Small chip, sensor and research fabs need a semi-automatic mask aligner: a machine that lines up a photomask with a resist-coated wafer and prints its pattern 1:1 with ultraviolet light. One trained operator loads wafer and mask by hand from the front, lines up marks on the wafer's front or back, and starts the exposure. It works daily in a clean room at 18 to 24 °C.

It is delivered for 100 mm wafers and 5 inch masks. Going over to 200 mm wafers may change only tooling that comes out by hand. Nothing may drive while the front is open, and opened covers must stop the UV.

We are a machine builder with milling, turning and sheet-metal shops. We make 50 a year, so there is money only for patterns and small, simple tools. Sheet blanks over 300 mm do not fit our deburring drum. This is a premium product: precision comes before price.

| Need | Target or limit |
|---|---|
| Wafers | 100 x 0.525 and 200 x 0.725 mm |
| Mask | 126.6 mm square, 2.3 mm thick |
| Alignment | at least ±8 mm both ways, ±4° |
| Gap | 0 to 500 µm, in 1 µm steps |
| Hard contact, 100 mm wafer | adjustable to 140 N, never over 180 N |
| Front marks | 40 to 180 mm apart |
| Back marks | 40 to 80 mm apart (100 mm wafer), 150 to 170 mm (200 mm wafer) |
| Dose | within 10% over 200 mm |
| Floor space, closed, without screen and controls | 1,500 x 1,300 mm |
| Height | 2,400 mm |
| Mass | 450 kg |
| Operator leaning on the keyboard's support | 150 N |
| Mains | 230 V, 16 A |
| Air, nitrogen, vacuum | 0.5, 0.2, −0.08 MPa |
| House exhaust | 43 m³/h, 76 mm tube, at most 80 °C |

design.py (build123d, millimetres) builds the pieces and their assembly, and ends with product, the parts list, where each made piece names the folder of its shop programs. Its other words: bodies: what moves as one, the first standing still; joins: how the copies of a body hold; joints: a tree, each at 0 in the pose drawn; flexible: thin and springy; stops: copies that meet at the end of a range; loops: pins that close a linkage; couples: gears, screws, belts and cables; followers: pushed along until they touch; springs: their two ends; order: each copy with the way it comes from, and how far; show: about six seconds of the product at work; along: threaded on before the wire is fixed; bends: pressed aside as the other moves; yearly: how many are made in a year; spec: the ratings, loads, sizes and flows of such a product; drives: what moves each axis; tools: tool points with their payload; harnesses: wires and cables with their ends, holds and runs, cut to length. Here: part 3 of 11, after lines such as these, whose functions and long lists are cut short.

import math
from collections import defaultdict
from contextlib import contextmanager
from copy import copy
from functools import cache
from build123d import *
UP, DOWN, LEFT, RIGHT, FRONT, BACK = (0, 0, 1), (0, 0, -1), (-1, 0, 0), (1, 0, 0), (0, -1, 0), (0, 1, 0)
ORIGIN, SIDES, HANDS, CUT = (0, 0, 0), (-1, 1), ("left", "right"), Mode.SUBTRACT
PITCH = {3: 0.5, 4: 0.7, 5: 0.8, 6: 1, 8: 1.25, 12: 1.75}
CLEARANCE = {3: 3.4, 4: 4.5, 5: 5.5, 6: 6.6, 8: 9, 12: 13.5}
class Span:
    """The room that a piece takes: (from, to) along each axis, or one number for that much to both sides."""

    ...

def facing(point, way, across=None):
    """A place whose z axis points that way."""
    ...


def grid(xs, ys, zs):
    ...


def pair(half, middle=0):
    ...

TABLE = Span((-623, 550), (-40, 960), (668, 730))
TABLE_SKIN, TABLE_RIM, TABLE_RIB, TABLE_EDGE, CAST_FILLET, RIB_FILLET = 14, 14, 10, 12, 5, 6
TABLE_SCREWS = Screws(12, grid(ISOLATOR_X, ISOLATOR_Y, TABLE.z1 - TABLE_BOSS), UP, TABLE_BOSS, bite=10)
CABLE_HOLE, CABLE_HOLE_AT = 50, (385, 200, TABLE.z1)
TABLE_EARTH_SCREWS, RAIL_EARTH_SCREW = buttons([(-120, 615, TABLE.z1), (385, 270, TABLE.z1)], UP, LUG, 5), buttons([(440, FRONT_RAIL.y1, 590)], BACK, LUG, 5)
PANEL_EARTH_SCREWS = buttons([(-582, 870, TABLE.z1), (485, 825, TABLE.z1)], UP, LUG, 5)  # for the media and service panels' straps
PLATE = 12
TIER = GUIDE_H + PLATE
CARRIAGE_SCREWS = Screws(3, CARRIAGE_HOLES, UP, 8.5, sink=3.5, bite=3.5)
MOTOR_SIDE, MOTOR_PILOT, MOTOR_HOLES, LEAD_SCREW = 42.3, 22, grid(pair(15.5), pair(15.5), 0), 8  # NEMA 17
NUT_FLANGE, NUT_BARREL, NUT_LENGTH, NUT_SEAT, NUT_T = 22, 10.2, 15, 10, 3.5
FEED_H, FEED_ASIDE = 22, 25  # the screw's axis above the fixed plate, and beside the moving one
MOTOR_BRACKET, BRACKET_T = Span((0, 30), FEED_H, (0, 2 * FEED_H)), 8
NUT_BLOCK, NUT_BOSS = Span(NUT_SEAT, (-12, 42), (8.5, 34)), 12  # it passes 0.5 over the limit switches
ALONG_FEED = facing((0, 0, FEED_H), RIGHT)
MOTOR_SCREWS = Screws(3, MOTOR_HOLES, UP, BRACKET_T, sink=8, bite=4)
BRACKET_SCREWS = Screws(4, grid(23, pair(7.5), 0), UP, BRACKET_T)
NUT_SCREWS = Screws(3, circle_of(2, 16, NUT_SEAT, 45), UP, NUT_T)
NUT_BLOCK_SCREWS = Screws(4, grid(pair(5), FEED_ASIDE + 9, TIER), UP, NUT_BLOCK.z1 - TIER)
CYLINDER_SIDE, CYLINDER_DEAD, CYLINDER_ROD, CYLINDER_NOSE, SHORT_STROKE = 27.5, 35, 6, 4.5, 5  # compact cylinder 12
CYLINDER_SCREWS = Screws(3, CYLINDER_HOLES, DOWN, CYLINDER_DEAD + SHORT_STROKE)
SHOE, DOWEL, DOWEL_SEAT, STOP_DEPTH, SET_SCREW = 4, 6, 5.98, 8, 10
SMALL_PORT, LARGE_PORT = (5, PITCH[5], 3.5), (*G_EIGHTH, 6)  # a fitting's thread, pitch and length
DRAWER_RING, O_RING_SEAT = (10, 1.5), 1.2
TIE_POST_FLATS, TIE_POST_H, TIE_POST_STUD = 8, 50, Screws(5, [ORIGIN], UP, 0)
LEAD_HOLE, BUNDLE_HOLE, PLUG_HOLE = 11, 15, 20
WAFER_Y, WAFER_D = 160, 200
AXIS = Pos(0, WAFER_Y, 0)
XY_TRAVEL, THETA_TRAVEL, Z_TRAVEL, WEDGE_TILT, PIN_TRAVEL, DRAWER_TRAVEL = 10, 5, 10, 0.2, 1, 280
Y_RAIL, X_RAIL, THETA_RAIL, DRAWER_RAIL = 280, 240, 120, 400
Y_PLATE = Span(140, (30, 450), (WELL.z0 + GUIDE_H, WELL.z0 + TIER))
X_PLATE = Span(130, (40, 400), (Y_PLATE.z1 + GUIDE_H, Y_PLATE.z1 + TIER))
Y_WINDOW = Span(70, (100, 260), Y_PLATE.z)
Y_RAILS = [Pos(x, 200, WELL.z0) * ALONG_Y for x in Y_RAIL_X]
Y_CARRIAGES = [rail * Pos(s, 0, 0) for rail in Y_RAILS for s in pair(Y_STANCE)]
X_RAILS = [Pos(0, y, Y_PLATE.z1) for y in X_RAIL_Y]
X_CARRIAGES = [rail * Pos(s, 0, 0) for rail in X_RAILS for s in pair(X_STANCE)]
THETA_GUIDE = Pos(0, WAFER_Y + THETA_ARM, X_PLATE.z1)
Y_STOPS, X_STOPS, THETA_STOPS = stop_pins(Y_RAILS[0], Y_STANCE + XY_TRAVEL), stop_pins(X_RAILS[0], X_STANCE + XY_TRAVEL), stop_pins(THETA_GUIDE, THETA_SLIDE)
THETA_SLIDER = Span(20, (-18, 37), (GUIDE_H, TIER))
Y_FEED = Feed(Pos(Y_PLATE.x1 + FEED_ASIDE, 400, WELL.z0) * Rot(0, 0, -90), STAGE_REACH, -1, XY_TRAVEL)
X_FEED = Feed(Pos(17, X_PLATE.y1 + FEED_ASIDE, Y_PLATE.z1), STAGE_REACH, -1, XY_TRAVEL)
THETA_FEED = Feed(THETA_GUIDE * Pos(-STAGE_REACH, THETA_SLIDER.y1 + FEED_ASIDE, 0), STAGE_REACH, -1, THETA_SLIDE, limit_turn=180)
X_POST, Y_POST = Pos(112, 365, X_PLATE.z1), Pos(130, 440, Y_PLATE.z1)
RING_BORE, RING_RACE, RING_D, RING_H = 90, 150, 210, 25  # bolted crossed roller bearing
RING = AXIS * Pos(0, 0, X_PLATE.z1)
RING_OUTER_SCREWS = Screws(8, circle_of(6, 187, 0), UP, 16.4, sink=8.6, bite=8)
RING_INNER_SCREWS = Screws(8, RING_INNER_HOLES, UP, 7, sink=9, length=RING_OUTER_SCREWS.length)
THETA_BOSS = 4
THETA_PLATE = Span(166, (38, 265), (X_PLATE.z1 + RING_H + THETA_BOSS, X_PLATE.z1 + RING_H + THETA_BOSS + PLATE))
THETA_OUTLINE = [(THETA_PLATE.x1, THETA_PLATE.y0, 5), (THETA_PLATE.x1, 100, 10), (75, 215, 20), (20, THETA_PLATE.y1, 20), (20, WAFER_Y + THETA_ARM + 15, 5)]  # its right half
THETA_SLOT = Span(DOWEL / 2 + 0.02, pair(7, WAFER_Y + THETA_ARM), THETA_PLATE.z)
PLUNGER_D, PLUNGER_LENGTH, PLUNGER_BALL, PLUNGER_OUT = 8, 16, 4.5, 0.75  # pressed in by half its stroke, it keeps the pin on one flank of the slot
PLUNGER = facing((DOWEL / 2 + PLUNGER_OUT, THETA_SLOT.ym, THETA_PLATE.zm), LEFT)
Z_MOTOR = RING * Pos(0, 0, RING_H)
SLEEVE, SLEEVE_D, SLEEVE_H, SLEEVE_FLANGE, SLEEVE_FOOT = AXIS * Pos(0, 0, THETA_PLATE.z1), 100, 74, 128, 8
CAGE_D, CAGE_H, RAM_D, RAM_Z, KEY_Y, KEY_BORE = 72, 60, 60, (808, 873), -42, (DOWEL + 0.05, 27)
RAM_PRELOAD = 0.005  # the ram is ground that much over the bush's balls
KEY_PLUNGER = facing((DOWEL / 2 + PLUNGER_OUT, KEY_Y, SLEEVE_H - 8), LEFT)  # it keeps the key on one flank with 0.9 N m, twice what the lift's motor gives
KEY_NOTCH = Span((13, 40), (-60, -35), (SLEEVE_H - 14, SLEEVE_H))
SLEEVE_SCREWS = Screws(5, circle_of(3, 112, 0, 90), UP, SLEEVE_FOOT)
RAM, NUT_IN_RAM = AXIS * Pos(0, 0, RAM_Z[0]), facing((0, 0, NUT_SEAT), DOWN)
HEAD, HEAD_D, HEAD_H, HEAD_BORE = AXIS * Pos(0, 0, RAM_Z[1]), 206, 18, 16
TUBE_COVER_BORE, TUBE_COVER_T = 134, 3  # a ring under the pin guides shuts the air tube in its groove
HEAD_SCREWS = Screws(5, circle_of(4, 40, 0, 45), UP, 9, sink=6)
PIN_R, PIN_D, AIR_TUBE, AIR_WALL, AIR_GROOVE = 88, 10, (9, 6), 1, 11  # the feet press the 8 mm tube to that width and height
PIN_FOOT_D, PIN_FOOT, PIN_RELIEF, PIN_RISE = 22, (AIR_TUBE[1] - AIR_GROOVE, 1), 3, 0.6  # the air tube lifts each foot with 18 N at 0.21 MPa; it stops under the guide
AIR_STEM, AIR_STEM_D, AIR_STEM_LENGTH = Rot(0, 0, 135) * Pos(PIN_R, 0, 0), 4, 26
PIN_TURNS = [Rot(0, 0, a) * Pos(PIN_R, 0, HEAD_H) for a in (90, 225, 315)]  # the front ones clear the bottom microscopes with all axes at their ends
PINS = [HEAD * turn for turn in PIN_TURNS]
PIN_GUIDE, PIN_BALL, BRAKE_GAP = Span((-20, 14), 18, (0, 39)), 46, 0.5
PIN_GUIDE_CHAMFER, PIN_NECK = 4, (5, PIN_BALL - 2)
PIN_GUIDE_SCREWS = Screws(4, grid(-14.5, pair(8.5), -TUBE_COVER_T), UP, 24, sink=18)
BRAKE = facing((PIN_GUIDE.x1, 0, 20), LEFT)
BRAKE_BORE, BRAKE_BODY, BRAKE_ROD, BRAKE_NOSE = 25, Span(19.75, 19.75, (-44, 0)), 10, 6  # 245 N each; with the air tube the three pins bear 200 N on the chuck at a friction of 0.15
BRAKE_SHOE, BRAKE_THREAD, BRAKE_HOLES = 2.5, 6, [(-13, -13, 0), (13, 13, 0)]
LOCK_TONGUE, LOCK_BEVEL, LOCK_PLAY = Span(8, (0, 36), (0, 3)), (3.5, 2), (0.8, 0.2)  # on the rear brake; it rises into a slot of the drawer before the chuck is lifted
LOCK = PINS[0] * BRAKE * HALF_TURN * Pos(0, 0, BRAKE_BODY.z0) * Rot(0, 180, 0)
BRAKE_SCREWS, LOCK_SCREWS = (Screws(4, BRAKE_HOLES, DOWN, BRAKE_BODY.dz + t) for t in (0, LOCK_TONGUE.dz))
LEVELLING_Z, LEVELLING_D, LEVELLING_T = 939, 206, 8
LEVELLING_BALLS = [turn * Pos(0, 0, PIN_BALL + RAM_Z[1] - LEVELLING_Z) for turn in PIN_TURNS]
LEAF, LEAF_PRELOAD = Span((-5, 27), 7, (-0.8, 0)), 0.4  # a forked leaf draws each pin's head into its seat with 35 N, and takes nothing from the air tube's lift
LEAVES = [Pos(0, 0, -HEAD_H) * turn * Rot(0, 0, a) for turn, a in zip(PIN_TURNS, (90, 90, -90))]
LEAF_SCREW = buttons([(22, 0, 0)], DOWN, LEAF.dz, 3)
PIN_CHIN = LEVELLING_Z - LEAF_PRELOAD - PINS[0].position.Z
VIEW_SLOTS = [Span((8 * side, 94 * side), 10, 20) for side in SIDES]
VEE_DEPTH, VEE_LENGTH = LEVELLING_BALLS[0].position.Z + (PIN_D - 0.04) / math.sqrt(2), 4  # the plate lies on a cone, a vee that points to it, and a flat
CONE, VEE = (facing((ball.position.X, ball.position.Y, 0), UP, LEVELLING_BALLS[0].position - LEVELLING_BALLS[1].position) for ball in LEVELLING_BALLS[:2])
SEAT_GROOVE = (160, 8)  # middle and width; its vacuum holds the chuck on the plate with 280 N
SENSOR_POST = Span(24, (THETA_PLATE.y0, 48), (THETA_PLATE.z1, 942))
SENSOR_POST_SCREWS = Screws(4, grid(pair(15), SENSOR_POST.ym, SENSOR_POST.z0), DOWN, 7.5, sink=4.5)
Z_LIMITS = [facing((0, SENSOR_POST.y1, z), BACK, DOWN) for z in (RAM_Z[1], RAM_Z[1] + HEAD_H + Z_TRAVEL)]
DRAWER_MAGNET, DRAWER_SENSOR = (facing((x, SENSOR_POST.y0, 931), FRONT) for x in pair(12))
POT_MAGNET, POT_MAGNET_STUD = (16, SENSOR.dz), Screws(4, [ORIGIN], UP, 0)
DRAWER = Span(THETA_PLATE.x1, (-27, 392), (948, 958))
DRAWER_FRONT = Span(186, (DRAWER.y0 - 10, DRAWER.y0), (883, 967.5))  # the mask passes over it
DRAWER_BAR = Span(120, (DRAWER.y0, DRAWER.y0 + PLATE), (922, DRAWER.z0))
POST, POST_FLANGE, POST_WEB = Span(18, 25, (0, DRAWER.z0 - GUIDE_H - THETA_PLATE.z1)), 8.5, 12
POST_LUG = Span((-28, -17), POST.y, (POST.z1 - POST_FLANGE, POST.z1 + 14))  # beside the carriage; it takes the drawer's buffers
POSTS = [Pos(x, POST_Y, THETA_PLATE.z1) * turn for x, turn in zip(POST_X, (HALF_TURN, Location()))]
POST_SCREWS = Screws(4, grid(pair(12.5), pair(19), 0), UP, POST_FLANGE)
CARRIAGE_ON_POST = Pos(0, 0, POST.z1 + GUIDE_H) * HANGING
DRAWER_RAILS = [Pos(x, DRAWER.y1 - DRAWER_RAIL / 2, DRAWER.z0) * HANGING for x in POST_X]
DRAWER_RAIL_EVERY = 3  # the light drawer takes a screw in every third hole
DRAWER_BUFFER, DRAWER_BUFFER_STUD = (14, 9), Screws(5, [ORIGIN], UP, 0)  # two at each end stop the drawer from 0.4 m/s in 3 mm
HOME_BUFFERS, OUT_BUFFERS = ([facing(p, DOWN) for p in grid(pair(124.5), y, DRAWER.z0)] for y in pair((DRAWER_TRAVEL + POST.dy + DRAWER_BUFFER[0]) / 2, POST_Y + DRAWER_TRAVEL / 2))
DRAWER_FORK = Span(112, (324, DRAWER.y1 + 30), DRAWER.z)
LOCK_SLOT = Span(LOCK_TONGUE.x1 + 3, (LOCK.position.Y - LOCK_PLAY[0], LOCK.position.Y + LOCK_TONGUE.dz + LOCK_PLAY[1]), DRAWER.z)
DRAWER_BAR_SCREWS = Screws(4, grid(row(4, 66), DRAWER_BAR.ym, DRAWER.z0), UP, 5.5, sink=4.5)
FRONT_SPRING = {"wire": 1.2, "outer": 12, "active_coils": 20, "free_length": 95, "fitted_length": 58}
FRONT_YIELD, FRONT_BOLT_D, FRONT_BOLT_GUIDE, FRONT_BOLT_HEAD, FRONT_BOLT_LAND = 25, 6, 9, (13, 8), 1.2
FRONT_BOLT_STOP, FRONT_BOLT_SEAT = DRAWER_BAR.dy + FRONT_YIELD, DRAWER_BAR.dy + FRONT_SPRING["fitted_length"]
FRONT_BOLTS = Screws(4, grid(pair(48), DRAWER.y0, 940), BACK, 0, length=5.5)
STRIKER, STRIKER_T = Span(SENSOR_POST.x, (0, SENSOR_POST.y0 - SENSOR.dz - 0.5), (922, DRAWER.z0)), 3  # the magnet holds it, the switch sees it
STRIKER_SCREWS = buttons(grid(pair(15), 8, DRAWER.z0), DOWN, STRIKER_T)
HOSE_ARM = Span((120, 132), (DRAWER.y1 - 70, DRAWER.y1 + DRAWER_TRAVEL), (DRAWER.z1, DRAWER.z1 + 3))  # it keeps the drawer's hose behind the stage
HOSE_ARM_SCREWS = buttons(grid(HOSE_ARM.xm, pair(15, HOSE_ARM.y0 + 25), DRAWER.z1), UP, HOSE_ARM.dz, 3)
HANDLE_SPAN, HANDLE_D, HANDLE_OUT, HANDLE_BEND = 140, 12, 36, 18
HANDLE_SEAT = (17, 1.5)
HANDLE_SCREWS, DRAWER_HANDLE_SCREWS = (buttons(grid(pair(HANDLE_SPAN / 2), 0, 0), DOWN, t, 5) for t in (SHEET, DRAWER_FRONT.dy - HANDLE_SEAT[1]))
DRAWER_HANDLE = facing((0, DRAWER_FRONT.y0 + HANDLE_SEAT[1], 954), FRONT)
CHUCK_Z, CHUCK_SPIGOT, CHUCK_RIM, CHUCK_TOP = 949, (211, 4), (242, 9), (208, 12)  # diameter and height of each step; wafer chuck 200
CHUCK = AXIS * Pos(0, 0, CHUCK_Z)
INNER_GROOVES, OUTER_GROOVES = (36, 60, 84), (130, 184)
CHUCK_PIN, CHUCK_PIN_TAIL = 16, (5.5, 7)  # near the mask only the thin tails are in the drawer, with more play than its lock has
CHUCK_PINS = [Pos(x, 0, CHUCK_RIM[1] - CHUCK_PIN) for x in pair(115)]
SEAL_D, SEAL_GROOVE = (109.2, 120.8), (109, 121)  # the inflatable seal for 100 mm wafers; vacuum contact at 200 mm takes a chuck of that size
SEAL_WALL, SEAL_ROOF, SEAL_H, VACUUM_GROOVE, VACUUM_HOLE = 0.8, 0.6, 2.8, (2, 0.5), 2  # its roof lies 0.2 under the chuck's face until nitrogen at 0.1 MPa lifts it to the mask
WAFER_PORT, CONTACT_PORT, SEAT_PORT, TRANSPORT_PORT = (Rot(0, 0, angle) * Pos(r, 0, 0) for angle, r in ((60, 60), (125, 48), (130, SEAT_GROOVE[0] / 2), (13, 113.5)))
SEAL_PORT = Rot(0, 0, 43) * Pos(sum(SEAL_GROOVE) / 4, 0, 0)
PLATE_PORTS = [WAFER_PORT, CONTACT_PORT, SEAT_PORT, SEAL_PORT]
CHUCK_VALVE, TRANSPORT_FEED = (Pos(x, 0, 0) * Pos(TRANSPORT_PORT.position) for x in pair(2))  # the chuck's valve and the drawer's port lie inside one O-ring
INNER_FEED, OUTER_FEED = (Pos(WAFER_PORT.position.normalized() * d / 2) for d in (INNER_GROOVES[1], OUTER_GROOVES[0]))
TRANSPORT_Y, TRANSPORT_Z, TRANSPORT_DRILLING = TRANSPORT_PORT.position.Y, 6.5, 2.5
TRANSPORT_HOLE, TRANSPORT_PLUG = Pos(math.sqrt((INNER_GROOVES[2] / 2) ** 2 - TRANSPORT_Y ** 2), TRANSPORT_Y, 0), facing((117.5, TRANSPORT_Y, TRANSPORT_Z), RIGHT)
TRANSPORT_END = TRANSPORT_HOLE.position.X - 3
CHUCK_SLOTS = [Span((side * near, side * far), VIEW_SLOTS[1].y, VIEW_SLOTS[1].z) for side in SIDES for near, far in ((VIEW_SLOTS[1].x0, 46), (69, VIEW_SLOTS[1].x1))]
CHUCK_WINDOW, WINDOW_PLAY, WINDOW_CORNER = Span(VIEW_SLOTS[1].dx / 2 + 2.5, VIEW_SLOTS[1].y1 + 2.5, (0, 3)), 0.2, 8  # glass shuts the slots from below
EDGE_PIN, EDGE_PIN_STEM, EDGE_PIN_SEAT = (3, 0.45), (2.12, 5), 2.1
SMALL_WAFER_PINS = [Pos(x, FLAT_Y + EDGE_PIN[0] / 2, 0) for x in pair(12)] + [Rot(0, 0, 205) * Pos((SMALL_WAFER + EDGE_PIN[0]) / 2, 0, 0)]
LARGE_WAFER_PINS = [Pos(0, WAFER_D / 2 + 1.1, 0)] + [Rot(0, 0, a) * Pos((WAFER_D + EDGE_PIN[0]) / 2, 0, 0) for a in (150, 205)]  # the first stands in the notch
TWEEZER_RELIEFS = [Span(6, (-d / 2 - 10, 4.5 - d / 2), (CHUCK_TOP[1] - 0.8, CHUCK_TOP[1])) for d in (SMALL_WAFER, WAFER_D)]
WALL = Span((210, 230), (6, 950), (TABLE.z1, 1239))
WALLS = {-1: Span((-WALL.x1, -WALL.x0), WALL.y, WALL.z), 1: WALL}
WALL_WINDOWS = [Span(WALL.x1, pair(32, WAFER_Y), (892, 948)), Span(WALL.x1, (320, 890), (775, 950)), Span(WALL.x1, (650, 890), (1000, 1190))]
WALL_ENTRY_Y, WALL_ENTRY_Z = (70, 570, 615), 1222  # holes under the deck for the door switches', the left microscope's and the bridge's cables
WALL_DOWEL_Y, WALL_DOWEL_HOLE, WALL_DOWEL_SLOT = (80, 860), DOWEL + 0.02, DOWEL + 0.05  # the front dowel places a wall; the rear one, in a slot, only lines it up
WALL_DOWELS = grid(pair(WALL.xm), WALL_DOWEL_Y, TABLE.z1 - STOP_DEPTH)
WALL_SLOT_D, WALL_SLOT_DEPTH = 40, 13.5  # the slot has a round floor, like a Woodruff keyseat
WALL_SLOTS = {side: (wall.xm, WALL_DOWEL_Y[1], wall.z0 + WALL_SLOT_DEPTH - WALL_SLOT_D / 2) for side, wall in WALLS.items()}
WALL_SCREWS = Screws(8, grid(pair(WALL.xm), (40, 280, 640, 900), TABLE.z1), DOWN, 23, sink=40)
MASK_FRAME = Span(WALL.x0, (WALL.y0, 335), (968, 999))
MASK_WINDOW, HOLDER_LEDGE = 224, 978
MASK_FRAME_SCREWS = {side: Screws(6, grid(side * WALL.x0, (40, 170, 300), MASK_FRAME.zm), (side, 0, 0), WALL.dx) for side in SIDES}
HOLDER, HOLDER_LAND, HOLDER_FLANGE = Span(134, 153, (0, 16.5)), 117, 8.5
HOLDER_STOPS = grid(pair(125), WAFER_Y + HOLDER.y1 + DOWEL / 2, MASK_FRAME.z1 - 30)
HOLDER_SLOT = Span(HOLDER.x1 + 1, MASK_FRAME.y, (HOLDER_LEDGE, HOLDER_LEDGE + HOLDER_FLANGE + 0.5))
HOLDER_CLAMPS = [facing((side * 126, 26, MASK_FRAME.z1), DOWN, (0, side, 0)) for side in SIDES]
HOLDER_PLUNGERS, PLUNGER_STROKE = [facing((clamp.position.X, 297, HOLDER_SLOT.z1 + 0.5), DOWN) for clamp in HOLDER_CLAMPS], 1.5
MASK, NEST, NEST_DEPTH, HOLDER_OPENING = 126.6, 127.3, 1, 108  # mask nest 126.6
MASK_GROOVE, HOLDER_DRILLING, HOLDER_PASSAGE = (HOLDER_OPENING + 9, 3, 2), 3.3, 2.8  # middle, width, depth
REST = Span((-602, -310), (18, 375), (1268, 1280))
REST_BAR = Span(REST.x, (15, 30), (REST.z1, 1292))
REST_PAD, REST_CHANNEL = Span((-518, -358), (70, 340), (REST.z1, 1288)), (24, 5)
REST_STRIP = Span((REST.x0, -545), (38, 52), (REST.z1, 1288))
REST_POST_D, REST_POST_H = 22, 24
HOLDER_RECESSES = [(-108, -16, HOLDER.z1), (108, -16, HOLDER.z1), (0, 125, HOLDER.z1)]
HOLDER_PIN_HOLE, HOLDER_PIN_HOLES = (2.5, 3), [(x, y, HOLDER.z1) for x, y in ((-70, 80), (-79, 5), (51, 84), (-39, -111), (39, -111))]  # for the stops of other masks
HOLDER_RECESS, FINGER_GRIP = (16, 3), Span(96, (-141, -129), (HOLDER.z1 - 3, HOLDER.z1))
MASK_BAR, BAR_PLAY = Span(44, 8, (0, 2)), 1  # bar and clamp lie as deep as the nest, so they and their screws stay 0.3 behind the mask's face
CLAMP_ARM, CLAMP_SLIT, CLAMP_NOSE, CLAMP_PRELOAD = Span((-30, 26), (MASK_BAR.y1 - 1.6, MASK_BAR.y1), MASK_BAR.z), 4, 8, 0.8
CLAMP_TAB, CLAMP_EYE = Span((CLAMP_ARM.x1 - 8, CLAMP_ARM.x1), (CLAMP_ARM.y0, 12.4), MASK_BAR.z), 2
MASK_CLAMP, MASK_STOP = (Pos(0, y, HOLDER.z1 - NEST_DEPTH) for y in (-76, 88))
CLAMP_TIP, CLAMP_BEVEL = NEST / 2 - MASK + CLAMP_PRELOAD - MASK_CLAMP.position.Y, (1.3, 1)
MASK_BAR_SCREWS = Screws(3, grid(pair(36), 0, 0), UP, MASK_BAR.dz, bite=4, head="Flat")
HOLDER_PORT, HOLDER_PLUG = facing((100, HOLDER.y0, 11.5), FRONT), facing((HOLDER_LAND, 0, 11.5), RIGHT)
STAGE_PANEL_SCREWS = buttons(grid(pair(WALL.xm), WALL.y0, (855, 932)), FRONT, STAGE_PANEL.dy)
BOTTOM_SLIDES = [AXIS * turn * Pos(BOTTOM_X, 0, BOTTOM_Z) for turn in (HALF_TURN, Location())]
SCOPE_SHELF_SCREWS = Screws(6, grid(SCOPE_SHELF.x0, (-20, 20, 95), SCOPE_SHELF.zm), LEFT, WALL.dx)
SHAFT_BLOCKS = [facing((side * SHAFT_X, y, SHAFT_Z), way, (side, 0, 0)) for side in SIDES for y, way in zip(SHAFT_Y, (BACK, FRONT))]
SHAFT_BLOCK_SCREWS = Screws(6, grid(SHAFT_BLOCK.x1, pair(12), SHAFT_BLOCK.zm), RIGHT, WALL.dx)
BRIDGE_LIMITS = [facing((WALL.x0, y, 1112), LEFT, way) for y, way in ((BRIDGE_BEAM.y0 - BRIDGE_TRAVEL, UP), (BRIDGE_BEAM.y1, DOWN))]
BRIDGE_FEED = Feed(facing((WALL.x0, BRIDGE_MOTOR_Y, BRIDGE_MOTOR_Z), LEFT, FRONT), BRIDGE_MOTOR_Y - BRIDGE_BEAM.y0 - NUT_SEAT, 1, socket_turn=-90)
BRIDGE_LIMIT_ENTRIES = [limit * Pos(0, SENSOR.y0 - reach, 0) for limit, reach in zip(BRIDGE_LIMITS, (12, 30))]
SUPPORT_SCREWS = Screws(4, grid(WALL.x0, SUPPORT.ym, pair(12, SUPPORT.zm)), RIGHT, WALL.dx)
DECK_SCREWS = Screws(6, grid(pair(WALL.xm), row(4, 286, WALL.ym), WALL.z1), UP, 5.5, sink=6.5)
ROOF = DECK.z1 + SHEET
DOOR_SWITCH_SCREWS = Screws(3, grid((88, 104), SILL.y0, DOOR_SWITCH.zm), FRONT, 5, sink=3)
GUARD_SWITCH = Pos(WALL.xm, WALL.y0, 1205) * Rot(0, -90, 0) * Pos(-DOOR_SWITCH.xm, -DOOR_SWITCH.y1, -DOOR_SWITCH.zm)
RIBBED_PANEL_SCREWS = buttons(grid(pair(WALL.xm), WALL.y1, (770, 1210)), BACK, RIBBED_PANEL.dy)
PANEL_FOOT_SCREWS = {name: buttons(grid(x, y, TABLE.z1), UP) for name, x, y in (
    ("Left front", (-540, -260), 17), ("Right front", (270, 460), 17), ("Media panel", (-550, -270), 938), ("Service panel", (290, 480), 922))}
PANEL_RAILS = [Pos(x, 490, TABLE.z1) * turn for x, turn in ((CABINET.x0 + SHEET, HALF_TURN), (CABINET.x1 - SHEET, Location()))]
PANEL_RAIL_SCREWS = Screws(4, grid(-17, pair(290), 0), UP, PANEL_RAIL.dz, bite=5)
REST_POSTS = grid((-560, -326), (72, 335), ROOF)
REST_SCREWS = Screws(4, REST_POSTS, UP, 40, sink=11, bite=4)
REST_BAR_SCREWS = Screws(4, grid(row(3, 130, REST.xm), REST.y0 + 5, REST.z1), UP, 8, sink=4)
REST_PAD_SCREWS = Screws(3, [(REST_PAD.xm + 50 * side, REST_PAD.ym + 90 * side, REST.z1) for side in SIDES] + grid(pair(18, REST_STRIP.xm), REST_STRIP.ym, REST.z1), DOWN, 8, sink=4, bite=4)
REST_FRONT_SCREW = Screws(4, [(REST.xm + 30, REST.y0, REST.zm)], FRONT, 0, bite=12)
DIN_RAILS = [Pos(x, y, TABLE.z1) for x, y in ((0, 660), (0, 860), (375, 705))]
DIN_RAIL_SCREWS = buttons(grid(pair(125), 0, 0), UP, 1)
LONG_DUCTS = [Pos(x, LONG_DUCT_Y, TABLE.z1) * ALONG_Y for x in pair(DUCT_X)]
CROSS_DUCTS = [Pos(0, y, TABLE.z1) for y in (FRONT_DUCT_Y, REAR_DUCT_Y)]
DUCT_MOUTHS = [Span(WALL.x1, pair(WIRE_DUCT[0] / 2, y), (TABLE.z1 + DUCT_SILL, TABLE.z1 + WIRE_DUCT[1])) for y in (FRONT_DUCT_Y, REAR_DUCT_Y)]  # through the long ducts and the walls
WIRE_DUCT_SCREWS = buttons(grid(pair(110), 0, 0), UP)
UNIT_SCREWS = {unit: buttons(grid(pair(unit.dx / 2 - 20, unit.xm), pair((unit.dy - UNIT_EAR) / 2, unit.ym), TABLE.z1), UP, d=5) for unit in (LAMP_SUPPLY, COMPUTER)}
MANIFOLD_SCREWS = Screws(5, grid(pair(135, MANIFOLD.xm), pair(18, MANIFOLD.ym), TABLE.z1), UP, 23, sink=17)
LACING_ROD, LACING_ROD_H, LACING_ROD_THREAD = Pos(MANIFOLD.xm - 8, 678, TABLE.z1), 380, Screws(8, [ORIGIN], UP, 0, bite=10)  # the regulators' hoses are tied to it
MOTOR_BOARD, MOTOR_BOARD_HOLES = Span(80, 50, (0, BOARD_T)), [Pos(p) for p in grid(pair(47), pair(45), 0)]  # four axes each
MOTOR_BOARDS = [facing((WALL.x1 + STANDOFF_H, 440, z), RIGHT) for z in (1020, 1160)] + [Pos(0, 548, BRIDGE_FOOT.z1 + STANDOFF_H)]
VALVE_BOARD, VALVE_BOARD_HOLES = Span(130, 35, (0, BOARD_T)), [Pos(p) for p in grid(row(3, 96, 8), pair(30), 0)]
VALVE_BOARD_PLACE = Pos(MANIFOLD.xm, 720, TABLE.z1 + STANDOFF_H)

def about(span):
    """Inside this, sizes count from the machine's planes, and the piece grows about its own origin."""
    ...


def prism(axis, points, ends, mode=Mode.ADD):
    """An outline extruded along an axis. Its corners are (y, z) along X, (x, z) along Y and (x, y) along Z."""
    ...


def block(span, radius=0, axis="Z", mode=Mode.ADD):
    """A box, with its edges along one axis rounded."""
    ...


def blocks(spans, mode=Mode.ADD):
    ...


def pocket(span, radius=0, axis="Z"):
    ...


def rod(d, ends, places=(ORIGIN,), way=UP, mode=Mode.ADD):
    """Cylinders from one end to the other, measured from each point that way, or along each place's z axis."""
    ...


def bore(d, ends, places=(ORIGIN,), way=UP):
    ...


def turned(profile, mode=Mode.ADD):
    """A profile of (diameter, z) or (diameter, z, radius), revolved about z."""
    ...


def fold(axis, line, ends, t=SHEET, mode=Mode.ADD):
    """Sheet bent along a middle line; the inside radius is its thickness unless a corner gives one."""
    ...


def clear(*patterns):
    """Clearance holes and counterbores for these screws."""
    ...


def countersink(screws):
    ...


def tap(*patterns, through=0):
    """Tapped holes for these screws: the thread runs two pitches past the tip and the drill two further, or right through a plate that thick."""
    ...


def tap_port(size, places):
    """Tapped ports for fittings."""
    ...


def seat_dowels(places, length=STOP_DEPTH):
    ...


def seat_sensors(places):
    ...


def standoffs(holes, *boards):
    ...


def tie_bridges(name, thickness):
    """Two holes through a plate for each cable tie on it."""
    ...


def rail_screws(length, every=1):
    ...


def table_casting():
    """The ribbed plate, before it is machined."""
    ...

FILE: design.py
def make_table():
    with BuildPart() as part:
        add(table_casting())
        with about(TABLE):
            bore(CABLE_HOLE, (0, TABLE_SKIN), [CABLE_HOLE_AT], DOWN)
            seat_dowels(Y_STOPS + WALL_DOWELS)
            seat_sensors(Y_FEED.limits)
            clear(TABLE_SCREWS, WALL_SCREWS)
            tap(rail_screws(Y_RAIL).on(*Y_RAILS), BRACKET_SCREWS.on(Y_FEED.bracket), *PANEL_FOOT_SCREWS.values(), PANEL_RAIL_SCREWS.on(*PANEL_RAILS), PANEL_EARTH_SCREWS, *UNIT_SCREWS.values(), MANIFOLD_SCREWS)
            tap(DIN_RAIL_SCREWS.on(*DIN_RAILS), WIRE_DUCT_SCREWS.on(*LONG_DUCTS, *CROSS_DUCTS), standoffs(VALVE_BOARD_HOLES, VALVE_BOARD_PLACE))
            tap(TABLE_EARTH_SCREWS, LACING_ROD_THREAD.on(LACING_ROD), through=TABLE_SKIN)
    return part.part


# ---------------------------------------------------------------- Alignment stage
def make_motor_bracket():
    b = MOTOR_BRACKET
    with BuildPart() as part:
        prism("Y", [(0, 0), (b.x1, 0), (b.x1, BRACKET_T), (BRACKET_T, BRACKET_T), (BRACKET_T, b.z1), (0, b.z1)], b.y)
        for side in SIDES:  # room for the motor's lower screws
            pocket(Span((BRACKET_T, b.x1), (side * 11.5, side * 2 * b.y1), (2.5, FEED_H)), 3.5, "X")
        bore(MOTOR_PILOT + 0.1, (0, BRACKET_T), [ALONG_FEED])
        bore(CLEARANCE[3], (0, BRACKET_T), MOTOR_SCREWS.on(ALONG_FEED).seats)
        clear(BRACKET_SCREWS)
    return part.part


def make_nut_block():
    b = NUT_BLOCK
    with BuildPart() as part:
        prism("X", [(b.y0, b.z0), (NUT_BOSS, b.z0), (NUT_BOSS, TIER, 5.5), (b.y1, TIER), (b.y1, b.z1), (b.y0, b.z1)], b.x)
        bore(NUT_BARREL + 0.2, b.x, [ALONG_FEED])
        tap(NUT_SCREWS.on(ALONG_FEED), through=b.dx)
        clear(NUT_BLOCK_SCREWS)
    return part.part


def make_y_plate():
    with BuildPart() as part, about(Y_PLATE):
        block(Y_PLATE, 6)
        pocket(Y_WINDOW, 15)
        seat_dowels(X_STOPS)
        seat_sensors(X_FEED.limits)
        clear(CARRIAGE_SCREWS.on(*Y_CARRIAGES))
        tap(rail_screws(X_RAIL).on(*X_RAILS), NUT_BLOCK_SCREWS.on(Y_FEED.block), BRACKET_SCREWS.on(X_FEED.bracket), TIE_POST_STUD.on(Y_POST), through=PLATE)
    return part.part


def make_x_plate():
    with BuildPart() as part, about(X_PLATE):
        block(X_PLATE, 6)
        bore(RING_RACE + 4, X_PLATE.z, [AXIS])
        seat_dowels(THETA_STOPS)
        seat_sensors(THETA_FEED.limits)
        tie_bridges("X plate", PLATE)
        clear(CARRIAGE_SCREWS.on(*X_CARRIAGES))
        tap(RING_OUTER_SCREWS.on(RING), rail_screws(THETA_RAIL).on(THETA_GUIDE), NUT_BLOCK_SCREWS.on(X_FEED.block), BRACKET_SCREWS.on(THETA_FEED.bracket), TIE_POST_STUD.on(X_POST), through=PLATE)
    return part.part


def make_theta_slider():
    with BuildPart() as part:
        block(THETA_SLIDER, 3)
        bore(DOWEL_SEAT, THETA_SLIDER.z)
        clear(CARRIAGE_SCREWS)
        tap(NUT_BLOCK_SCREWS.on(THETA_GUIDE.inverse() * THETA_FEED.block), through=PLATE)
    return part.part


def make_theta_plate():
    with BuildPart() as part, about(THETA_PLATE):
        prism("Z", THETA_OUTLINE + [(-x, y, r) for x, y, r in THETA_OUTLINE[::-1]], THETA_PLATE.z)
        rod(RING_RACE - 10, (0, THETA_BOSS), [Z_MOTOR])
        bore(MOTOR_PILOT + 0.1, (0, THETA_BOSS + PLATE), [Z_MOTOR])
        pocket(THETA_SLOT, DOWEL / 2)
        bore(PLUNGER_D, (-THETA_OUTLINE[-1][0], PLUNGER_OUT), [PLUNGER])
        tie_bridges("Theta plate", PLATE)
        clear(RING_INNER_SCREWS.on(RING), MOTOR_SCREWS.on(Z_MOTOR), SENSOR_POST_SCREWS)
        tap(SLEEVE_SCREWS.on(SLEEVE))
        tap(POST_SCREWS.on(*POSTS), through=PLATE)
    return part.part


def make_sensor_post():
    with BuildPart() as part, about(SENSOR_POST):
        block(SENSOR_POST)
        seat_sensors(Z_LIMITS + [DRAWER_SENSOR])
        tap(SENSOR_POST_SCREWS)
        tap(POT_MAGNET_STUD.on(DRAWER_MAGNET), through=SENSOR_POST.dy)
    return part.part

def make_z_sleeve():
    with BuildPart() as part:
        turned([(RAM_D + 4, 0), (SLEEVE_FLANGE, 0), (SLEEVE_FLANGE, SLEEVE_FOOT), (SLEEVE_D, SLEEVE_FOOT, 1.5), (SLEEVE_D, SLEEVE_H), (CAGE_D + 1, SLEEVE_H),
                (CAGE_D, SLEEVE_H - 1.5), (CAGE_D, SLEEVE_FOOT + 2), (CAGE_D + 1, SLEEVE_FOOT + 2), (CAGE_D + 1, SLEEVE_FOOT), (RAM_D + 4, SLEEVE_FOOT)])
        bore(KEY_BORE[0], (SLEEVE_H - KEY_BORE[1], SLEEVE_H), [(0, KEY_Y, 0)])
        pocket(KEY_NOTCH, 3)
        bore(PLUNGER_D, (-PLUNGER_LENGTH, 2.25), [KEY_PLUNGER])
        bore(PLUNGER_D - PITCH[PLUNGER_D], (0, 4.25), [KEY_PLUNGER])
        clear(SLEEVE_SCREWS)
    return part.part


def make_z_ram():
    height, d = RAM_Z[1] - RAM_Z[0], RAM_D + RAM_PRELOAD
    with BuildPart() as part:
        turned([(NUT_BARREL + 0.2, 0), (d - 2, 0), (d, 2), (d, height), (NUT_BARREL + 0.2, height)])
        tap(NUT_SCREWS.on(NUT_IN_RAM), HEAD_SCREWS.on(Pos(0, 0, height)))
    return part.part


def make_levelling_base():
    (inner, outer), top, floor = pair(AIR_TUBE[0] + 1, 2 * PIN_R), HEAD_H - TUBE_COVER_T, HEAD_H - AIR_GROOVE
    with BuildPart() as part:
        turned([(HEAD_BORE, 0), (HEAD_D, 0), (HEAD_D, top), (outer, top), (outer, floor), (inner, floor), (inner, top), (HEAD_BORE, top)])
        bore(DOWEL_SEAT, (0, HEAD_H), [(0, KEY_Y, 0)])
        bore(PIN_FOOT_D + 1, (PIN_FOOT[0] - PIN_TRAVEL, 0), PIN_TURNS)
        bore(AIR_STEM_D + 1, (0, HEAD_H), [AIR_STEM])
        clear(HEAD_SCREWS)
        tap(PIN_GUIDE_SCREWS.on(*PIN_TURNS))
    return part.part


def make_tube_cover():
    with BuildPart() as part:
        rod(HEAD_D, (HEAD_H - TUBE_COVER_T, HEAD_H))
        bore(TUBE_COVER_BORE, (0, HEAD_H))
        bore(PIN_FOOT_D + 1, (-TUBE_COVER_T, 0), PIN_TURNS)
        clear(PIN_GUIDE_SCREWS.on(*PIN_TURNS))
    return part.part


def make_pin_guide():
    with BuildPart() as part:
        block(PIN_GUIDE)
        chamfer(part.edges().filter_by(Axis.Z).group_by(Axis.X)[0], PIN_GUIDE_CHAMFER)
        bore(PIN_D, PIN_GUIDE.z)
        bore(PIN_FOOT_D + 1, (0, PIN_FOOT[1] + PIN_RISE))
        bore(BRAKE_ROD + 0.5, (0, PIN_GUIDE.x1 - 3), [BRAKE])
        clear(PIN_GUIDE_SCREWS)
        tap(LOCK_SCREWS.on(BRAKE))
    return part.part


def make_levelling_pin():
    d, (sole, instep), (neck, shoulder), chin = PIN_D - 0.04, PIN_FOOT, PIN_NECK, PIN_CHIN
    with BuildPart() as part:
        with Locations((0, 0, PIN_BALL)):
            Sphere(d / 2)
        split(bisect_by=Plane.XY.offset(chin))
        turned([(0, sole), (PIN_FOOT_D, sole, 1), (PIN_FOOT_D, instep), (PIN_D - 1, instep, 0.6), (PIN_D - 1, instep + 1), (d, instep + PIN_RELIEF),
                (d, shoulder), (neck, shoulder, 0.5), (neck, chin, 0.5), (neck + 2, chin), (0, chin + 1)])
    return part.part


def make_hold_down_leaf():
    with BuildPart() as part:
        block(LEAF, 1.5)
        with BuildSketch():
            SlotCenterPoint((LEAF.x0, 0), (0.5, 0), PIN_NECK[0] + 1)
        extrude(amount=LEAF.z0, mode=CUT)
        clear(LEAF_SCREW)
    return part.part


def make_brake_shoe():
    d, root = BRAKE_THREAD, BRAKE_THREAD - 1.5
    with BuildPart() as part:
        turned([(0, -9), (root, -9), (d, -8.25), (d, -2), (root, -2), (root, 0), (BRAKE_ROD, 0), (BRAKE_ROD, BRAKE_SHOE), (0, BRAKE_SHOE)])
    return part.part


def make_drawer_lock(bevelled=True):
    t, (long, deep) = LOCK_TONGUE, LOCK_BEVEL
    with BuildPart() as part:
        block(Span(BRAKE_BODY.x, BRAKE_BODY.y, t.z), 3)
        block(t, 2)
        clear(LOCK_SCREWS.on(LOCK.inverse() * PINS[0] * BRAKE))
        if bevelled:  # it draws the drawer home
            prism("X", [(t.y1, t.z1 - deep), (t.y1, t.z1), (t.y1 - long, t.z1)], t.x, CUT)
    return part.part


def groove_arcs(d, wide):
    """A front and a rear vacuum groove, which stop short of the viewing slots."""
    short = math.degrees(math.asin((VIEW_SLOTS[0].dy + 6 + 2 * wide) / d))
    with BuildSketch(mode=Mode.PRIVATE) as sketch:
        for start in (short, 180 + short):
            SlotArc(Edge.make_circle(d / 2, start_angle=start, end_angle=start + 180 - 2 * short), wide)
    return sketch.sketch_local


def make_levelling_plate():
    """The chuck's lapped underside seals on its lapped top."""
    wide, deep = VACUUM_GROOVE
    seat = groove_arcs(*SEAT_GROOVE)
    with BuildPart() as part:
        rod(LEVELLING_D, (0, LEVELLING_T))
        for slot in VIEW_SLOTS:
            pocket(slot, 8)
        with BuildSketch(Plane.XY.offset(LEVELLING_T)):
            add(seat)
            SlotCenterToCenter(SEAT_GROOVE[0], wide, rotation=90)
            SlotCenterPoint((INNER_FEED.position + OUTER_FEED.position) / 2, OUTER_FEED.position, SMALL_PORT[0] + 2)
        extrude(amount=-deep, mode=CUT)
        with Locations(CONE):
            Cone(VEE_DEPTH, 0, VEE_DEPTH, align=(Align.CENTER, Align.CENTER, Align.MIN), mode=CUT)
        with BuildSketch(Plane(VEE)):
            SlotCenterToCenter(VEE_LENGTH, 2 * VEE_DEPTH)
        extrude(amount=VEE_DEPTH - 0.05, taper=45, mode=CUT)
        bore(PIN_D + 1, (0, PIN_D / 2), LEVELLING_BALLS[2:])
        bore(SMALL_PORT[0], (0, LEVELLING_T), PLATE_PORTS)
        tap(LEAF_SCREW.on(*LEAVES), through=LEVELLING_T)
    return part.part


def make_shoe():
    with BuildPart() as part:
        turned([(0, -5), (2.2, -5), (3, -4.6), (3, -1), (2.2, -1), (2.2, 0), (CYLINDER_ROD, 0), (CYLINDER_ROD, SHOE), (0, SHOE)])
    return part.part


# ---------------------------------------------------------------- Drawer, chuck and mask
def make_drawer_post():
    with BuildPart() as part:
        block(POST)
        blocks([Span((side * POST_WEB / 2, side * POST.x1), POST.y, (POST_FLANGE, POST.z1 - POST_FLANGE)) for side in SIDES], CUT)
        block(POST_LUG)
        clear(POST_SCREWS, CARRIAGE_SCREWS.on(CARRIAGE_ON_POST))
    return part.part


def make_drawer_plate():
    with BuildPart() as part, about(DRAWER):
        block(DRAWER)
        pocket(DRAWER_FORK, 20)
        pocket(LOCK_SLOT, 1.6)
        for x in pair(HANDLE_SPAN / 2):  # room for the handle's screws
            pocket(Span(pair(10, x), pair(5, DRAWER.y0), DRAWER.z), 3)
        bore(CHUCK_SPIGOT[0] + 1, DRAWER.z, [AXIS])
        bore(CHUCK_RIM[0] + 0.4, (CHUCK_SPIGOT[1], DRAWER.dz), [CHUCK])
        tie_bridges("Drawer plate", DRAWER.dz)
        bore(DRAWER_RING[0] + 2 * DRAWER_RING[1], (CHUCK_SPIGOT[1] - O_RING_SEAT, CHUCK_SPIGOT[1]), [CHUCK * TRANSPORT_PORT])
        bore(SMALL_PORT[0], DRAWER.z, [AXIS * TRANSPORT_FEED])
        bore(DOWEL + 0.2, (0, 20), [CHUCK * pin for pin in CHUCK_PINS])
        clear(DRAWER_BAR_SCREWS)
        tap(rail_screws(DRAWER_RAIL, DRAWER_RAIL_EVERY).on(*DRAWER_RAILS), STRIKER_SCREWS, HOSE_ARM_SCREWS, DRAWER_BUFFER_STUD.on(*HOME_BUFFERS, *OUT_BUFFERS), through=DRAWER.dz)
    return part.part


def make_striker():
    s, half = STRIKER, STRIKER_T / 2
    with BuildPart() as part, about(s):
        fold("X", [(s.y0, s.z1 - half), (s.y1 - half, s.z1 - half), (s.y1 - half, s.z0)], s.x, STRIKER_T)
        clear(STRIKER_SCREWS)
    return part.part


def make_hose_arm():
    with BuildPart() as part, about(HOSE_ARM):
        block(HOSE_ARM, 3)
        clear(HOSE_ARM_SCREWS)
    return part.part


def make_drawer_bar():
    with BuildPart() as part, about(DRAWER_BAR):
        block(DRAWER_BAR)
        bore(FRONT_BOLT_D + 0.7, (0, DRAWER_BAR.dy), FRONT_BOLTS.seats)
        bore(FRONT_BOLT_D + 7, (0, DRAWER_BAR.dy - FRONT_BOLT_LAND), FRONT_BOLTS.seats)  # the bolts tip 17 degrees in the short land without binding
        tap(DRAWER_BAR_SCREWS)
    return part.part


def make_drawer_front():
    with BuildPart() as part, about(DRAWER_FRONT):
        block(DRAWER_FRONT, 3, "Y")
        clear(DRAWER_HANDLE_SCREWS.on(DRAWER_HANDLE))
        bore(HANDLE_SEAT[0], (-HANDLE_SEAT[1], 0), DRAWER_HANDLE_SCREWS.on(DRAWER_HANDLE).seats)
        tap(FRONT_BOLTS)
    return part.part


def make_front_bolt():
    """Its step ends the front's travel; a tommy bar through its head tightens it."""
    d, tip, (head, high) = FRONT_BOLTS.d, -FRONT_BOLTS.length, FRONT_BOLT_HEAD
    stop, seat = FRONT_BOLT_STOP, FRONT_BOLT_SEAT
    with BuildPart() as part:
        turned([(0, tip), (d - 1, tip), (d, tip + 0.5), (d, -1.2), (d - 1, -1.2), (d - 1, 0), (FRONT_BOLT_D, 0), (FRONT_BOLT_D, stop), (FRONT_BOLT_GUIDE, stop),
                (FRONT_BOLT_GUIDE, seat), (head, seat), (head, seat + high), (0, seat + high)])
        bore(2.5, pair(head), [(0, 0, seat + high / 2)], BACK)
    return part.part


def make_front_spring():
    return make_spring(*(FRONT_SPRING[size] for size in ("outer", "wire", "fitted_length")))


def make_handle():
    x = HANDLE_SPAN / 2
    with BuildPart() as part:
        with BuildLine():
            FilletPolyline((-x, 0, 0), (-x, 0, HANDLE_OUT), (x, 0, HANDLE_OUT), (x, 0, 0), radius=HANDLE_BEND)
        with BuildSketch(Plane((-x, 0, 0))):
            Circle(HANDLE_D / 2)
        sweep()
        tap(HANDLE_SCREWS)
    return part.part


def make_chuck():
    """It takes 100 and 200 mm wafers. The levelling plate feeds both sets of grooves, the seal and the room inside it; the third rear groove alone is fed from the drawer, through a valve, and holds the wafer on its way in."""
    (spigot, low), (rim, mid), (top, high), (wide, deep) = CHUCK_SPIGOT, CHUCK_RIM, CHUCK_TOP, VACUUM_GROOVE
    (inner, outer), (ring, last) = SEAL_GROOVE, OUTER_GROOVES
    arcs = [groove_arcs(d, wide) for d in (*INNER_GROOVES, last)]
    with BuildPart() as part:
        turned([(0, 0), (spigot - 2, 0), (spigot, 1), (spigot, low), (rim, low), (rim, mid), (top, mid), (top, high), (outer, high), (outer, mid), (inner, mid), (inner, high), (0, high)])
        with BuildSketch(Plane.XY.offset(high)):
            Circle((ring + wide) / 2)
            Circle((ring - wide) / 2, mode=CUT)
            add(arcs)
            SlotCenterPoint((0, (INNER_GROOVES[1] - INNER_GROOVES[2]) / 4), (0, INNER_GROOVES[1] / 2 - deep), wide)
            with Locations(grid(0, pair((ring + last) / 4), 0)):
                SlotCenterToCenter((last - ring) / 2 - 2 * deep, wide, rotation=90)
            with Locations(CONTACT_PORT):
                SlotCenterPoint((3.5, 0), (0, 0), wide + 1)
        extrude(amount=-deep, mode=CUT)
        for relief in TWEEZER_RELIEFS:
            pocket(relief, 3)
        for slot in CHUCK_SLOTS:
            pocket(slot, 8)
        for slot in VIEW_SLOTS:
            pocket(Span(pair(CHUCK_WINDOW.x1 + WINDOW_PLAY, slot.xm), CHUCK_WINDOW.y1 + WINDOW_PLAY, (0, CHUCK_WINDOW.dz + WINDOW_PLAY)), WINDOW_CORNER)
        bore(VACUUM_HOLE, (0, high), [CONTACT_PORT, SEAL_PORT])
        bore(VACUUM_HOLE - 0.4, (0, high), [INNER_FEED, OUTER_FEED])
        tap_port((3, PITCH[3], 4.5), [OUTER_FEED * facing(ORIGIN, DOWN)])
        bore(VACUUM_HOLE - 0.4, (TRANSPORT_Z, high), [TRANSPORT_HOLE])
        bore(TRANSPORT_DRILLING, (TRANSPORT_END - TRANSPORT_PLUG.position.X, 2), [TRANSPORT_PLUG])
        bore(3, (-4.75, 2), [TRANSPORT_PLUG])
        bore(SMALL_PORT[0], (low, mid), [CHUCK_VALVE])
        bore(EDGE_PIN_SEAT, (0, high), SMALL_WAFER_PINS + LARGE_WAFER_PINS)
        seat_dowels(CHUCK_PINS, 20)
    return part.part


def make_chuck_window():
    with BuildPart() as part:
        block(CHUCK_WINDOW, WINDOW_CORNER)
    return part.part


def make_contact_seal():
    """A channel, open below, whose walls are glued into the chuck's groove."""
    (inner, outer), roof = SEAL_D, SEAL_H - SEAL_ROOF
    near, far = inner + 2 * SEAL_WALL, outer - 2 * SEAL_WALL
    with BuildPart() as part:
        turned([(inner, 0), (near, 0), (near, roof, 0.5), (far, roof, 0.5), (far, 0), (outer, 0), (outer, SEAL_H, 0.5), (inner, SEAL_H, 0.5)])
    return part.part


def make_edge_pin():
    (head, high), (d, long) = EDGE_PIN, EDGE_PIN_STEM
    with BuildPart() as part:
        turned([(0, -long), (d - 0.6, -long), (d, 0.6 - long), (d, 0), (head, 0), (head, high), (0, high)])
    return part.part


def make_chuck_pin():
    d, long = CHUCK_PIN_TAIL
    with BuildPart() as part:
        turned([(0, 0), (d - 2, 0), (d, 1), (d, long - 1), (DOWEL, long), (DOWEL, CHUCK_PIN), (0, CHUCK_PIN)])
    return part.part


def side_wall(side):
    """What both walls have."""
    block(WALLS[side])
    for window in WALL_WINDOWS:
        pocket(window, 12, "X")
    for mouth in DUCT_MOUTHS:
        pocket(mouth, 7, "X")
    bore(PLUG_HOLE, WALLS[side].x, grid(0, WALL_ENTRY_Y[side < 0:], WALL_ENTRY_Z), RIGHT)
    tie_bridges(f"{HANDS[side > 0].title()} wall", WALL.dx)
    bore(WALL_DOWEL_HOLE, (0, 21), WALL_DOWELS[::2])
    bore(WALL_SLOT_D, pair(WALL_DOWEL_SLOT / 2), [WALL_SLOTS[side]], RIGHT)
    clear(MASK_FRAME_SCREWS[side], SHAFT_BLOCK_SCREWS.on(*SHAFT_BLOCKS), SCOPE_SHELF_SCREWS.on(*BOTTOM_SLIDES))
    tap(WALL_SCREWS, DECK_SCREWS, STAGE_PANEL_SCREWS, RIBBED_PANEL_SCREWS)


def make_left_wall():
    with BuildPart() as part, about(WALLS[-1]):
        side_wall(-1)
    return part.part


def make_right_wall():
    with BuildPart() as part, about(WALL):
        side_wall(1)
        seat_sensors(BRIDGE_LIMITS)
        bore(PLUG_HOLE, (-WALL.dx, 0), BRIDGE_LIMIT_ENTRIES)
        clear(SUPPORT_SCREWS)
        tap(DOOR_SWITCH_SCREWS.on(GUARD_SWITCH), BRACKET_SCREWS.on(BRIDGE_FEED.bracket), standoffs(MOTOR_BOARD_HOLES, *MOTOR_BOARDS[:2]))
    return part.part


def make_mask_frame():
    f = MASK_FRAME
    with BuildPart() as part, about(f):
        block(f)
        pocket(Span(HOLDER_LAND + 1, f.y, (f.z0, HOLDER_LEDGE)))
        pocket(HOLDER_SLOT)
        pocket(Span(MASK_WINDOW / 2, pair(MASK_WINDOW / 2, WAFER_Y), f.z), 30)
        bore(DOWEL_SEAT, (-1, 30), HOLDER_STOPS)
        bore(CYLINDER_ROD + 0.5, (0, f.z1 - HOLDER_SLOT.z1), HOLDER_CLAMPS)
        bore(PLUNGER_D, (-PLUNGER_LENGTH, 1), HOLDER_PLUNGERS)
        tap(*MASK_FRAME_SCREWS.values(), CYLINDER_SCREWS.on(*HOLDER_CLAMPS))
    return part.part


def make_mask_holder():
    top, (groove, wide, deep) = HOLDER.z1, MASK_GROOVE
    with BuildPart() as part:
        block(Span(HOLDER.x, HOLDER.y, (0, HOLDER_FLANGE)), 3)
        block(Span(HOLDER_LAND, HOLDER.y, HOLDER.z))
        pocket(Span(NEST / 2, NEST / 2, (top - NEST_DEPTH, top)))
        bore(4, (top - NEST_DEPTH, top), grid(pair(NEST / 2), pair(NEST / 2), 0))
        bore(HOLDER_OPENING, HOLDER.z)
        turned([(groove - wide, top - deep), (groove + wide, top - deep), (groove + wide, top), (groove - wide, top)], CUT)
        pocket(FINGER_GRIP, 5)
        bore(VACUUM_HOLE, (HOLDER_PORT.position.Z, top), [(groove / 2, 0, 0)])
        bore(HOLDER_DRILLING, (groove / 2 - 1.5 - HOLDER_LAND, 0), [HOLDER_PLUG])
        bore(4, (-6.5, 0), [HOLDER_PLUG])
        bore(HOLDER_PASSAGE, (HOLDER.y0 - 2, 0), [HOLDER_PORT])
        tap_port(SMALL_PORT, [HOLDER_PORT])
        bore(HOLDER_RECESS[0], (-HOLDER_RECESS[1], 0), HOLDER_RECESSES)
        bore(HOLDER_PIN_HOLE[0], (-HOLDER_PIN_HOLE[1], 0), HOLDER_PIN_HOLES)
        with Locations(MASK_CLAMP, MASK_STOP):
            pocket(Span(MASK_BAR.x1 + BAR_PLAY, MASK_BAR.y1 + BAR_PLAY, (0, NEST_DEPTH)), 4 + BAR_PLAY)
        pocket(Span((-CLAMP_NOSE / 2 - BAR_PLAY, CLAMP_TAB.x1 + BAR_PLAY), (MASK_CLAMP.position.Y, -NEST / 2), (top - NEST_DEPTH, top)))
        tap(MASK_BAR_SCREWS.on(MASK_CLAMP, MASK_STOP))
    return part.part

def make_mask_clamp(finished=True):
    b, arm, nose = MASK_BAR, CLAMP_ARM, CLAMP_NOSE / 2
    floor, mouth_x = arm.y0 - CLAMP_SLIT, arm.x1 + b.dz
    with BuildPart() as part:
        block(b, 4)
        prism("Z", [(arm.x0, floor, 1.9), (mouth_x, floor, 1), (mouth_x, b.y1), (arm.x1, b.y1), (arm.x1, arm.y0), (arm.x0, arm.y0, 1.9)], b.z, CUT)
        for (x0, x1), tip in ((pair(nose), CLAMP_TIP), (CLAMP_TAB.x, CLAMP_TAB.y1)):
            prism("Z", [(x0, arm.y0), (x1, arm.y0), (x1, tip, 2), (x0, tip, 2)], b.z)
        bore(CLAMP_EYE, b.z, [CLAMP_TAB.origin])
        clear(MASK_BAR_SCREWS)
        if finished:
            prism("X", [(CLAMP_TIP, b.z1 - CLAMP_BEVEL[1]), (CLAMP_TIP, b.z1), (CLAMP_TIP - CLAMP_BEVEL[0], b.z1)], pair(nose), CUT)  # the mask's edge slides down the bevel
            countersink(MASK_BAR_SCREWS)
    return part.part


def make_mask_bar(sunk=True):
    with BuildPart() as part:
        block(MASK_BAR, 4)
        clear(MASK_BAR_SCREWS)
        if sunk:
            countersink(MASK_BAR_SCREWS)
    return part.part


def make_rest_plate():
    with BuildPart() as part, about(REST):
        prism("Z", [(REST.x0, REST.y0), (REST.x1, REST.y0), (REST.x1, REST.y1, 20), (REST.x0, REST.y1, 20)], REST.z)
        bore(CLEARANCE[4], (0, REST_SCREWS.grip), REST_POSTS)
        clear(REST_PAD_SCREWS)
        tap(REST_BAR_SCREWS, through=REST.dz)
        tap(REST_FRONT_SCREW)
    return part.part


def make_rest_bar():
    b = REST_BAR
    with BuildPart() as part, about(b):
        prism("Y", [(b.x0, b.z0), (b.x1, b.z0), (b.x1, b.z1, 3), (b.x0, b.z1, 3)], b.y)
        clear(REST_BAR_SCREWS)
    return part.part


def make_rest_pad():
    p, (wide, deep) = REST_PAD, REST_CHANNEL
    with BuildPart() as part, about(p):
        block(p, 3)
        blocks([Span(p.x, pair(wide / 2, p.ym), (p.z1 - deep, p.z1)), Span(pair(wide / 2, p.xm), (p.ym, p.y1), (p.z1 - deep, p.z1))], CUT)
        tap(REST_PAD_SCREWS)
    return part.part


def make_rest_strip():
    with BuildPart() as part, about(REST_STRIP):
        block(REST_STRIP)
        tap(REST_PAD_SCREWS)
    return part.part


def make_rest_foot():
    with BuildPart() as part:
        rod(REST_POST_D, (0, REST.z0 - ROOF))
        Hole(CLEARANCE[4] / 2)
    return part.part


def make_rest_post():
    with BuildPart() as part:
        rod(REST_POST_D, (0, REST_POST_H))
        with Locations((0, 0, REST_POST_H)):
            CounterBoreHole(CLEARANCE[4] / 2, 4, REST_SCREWS.sink)
    return part.part
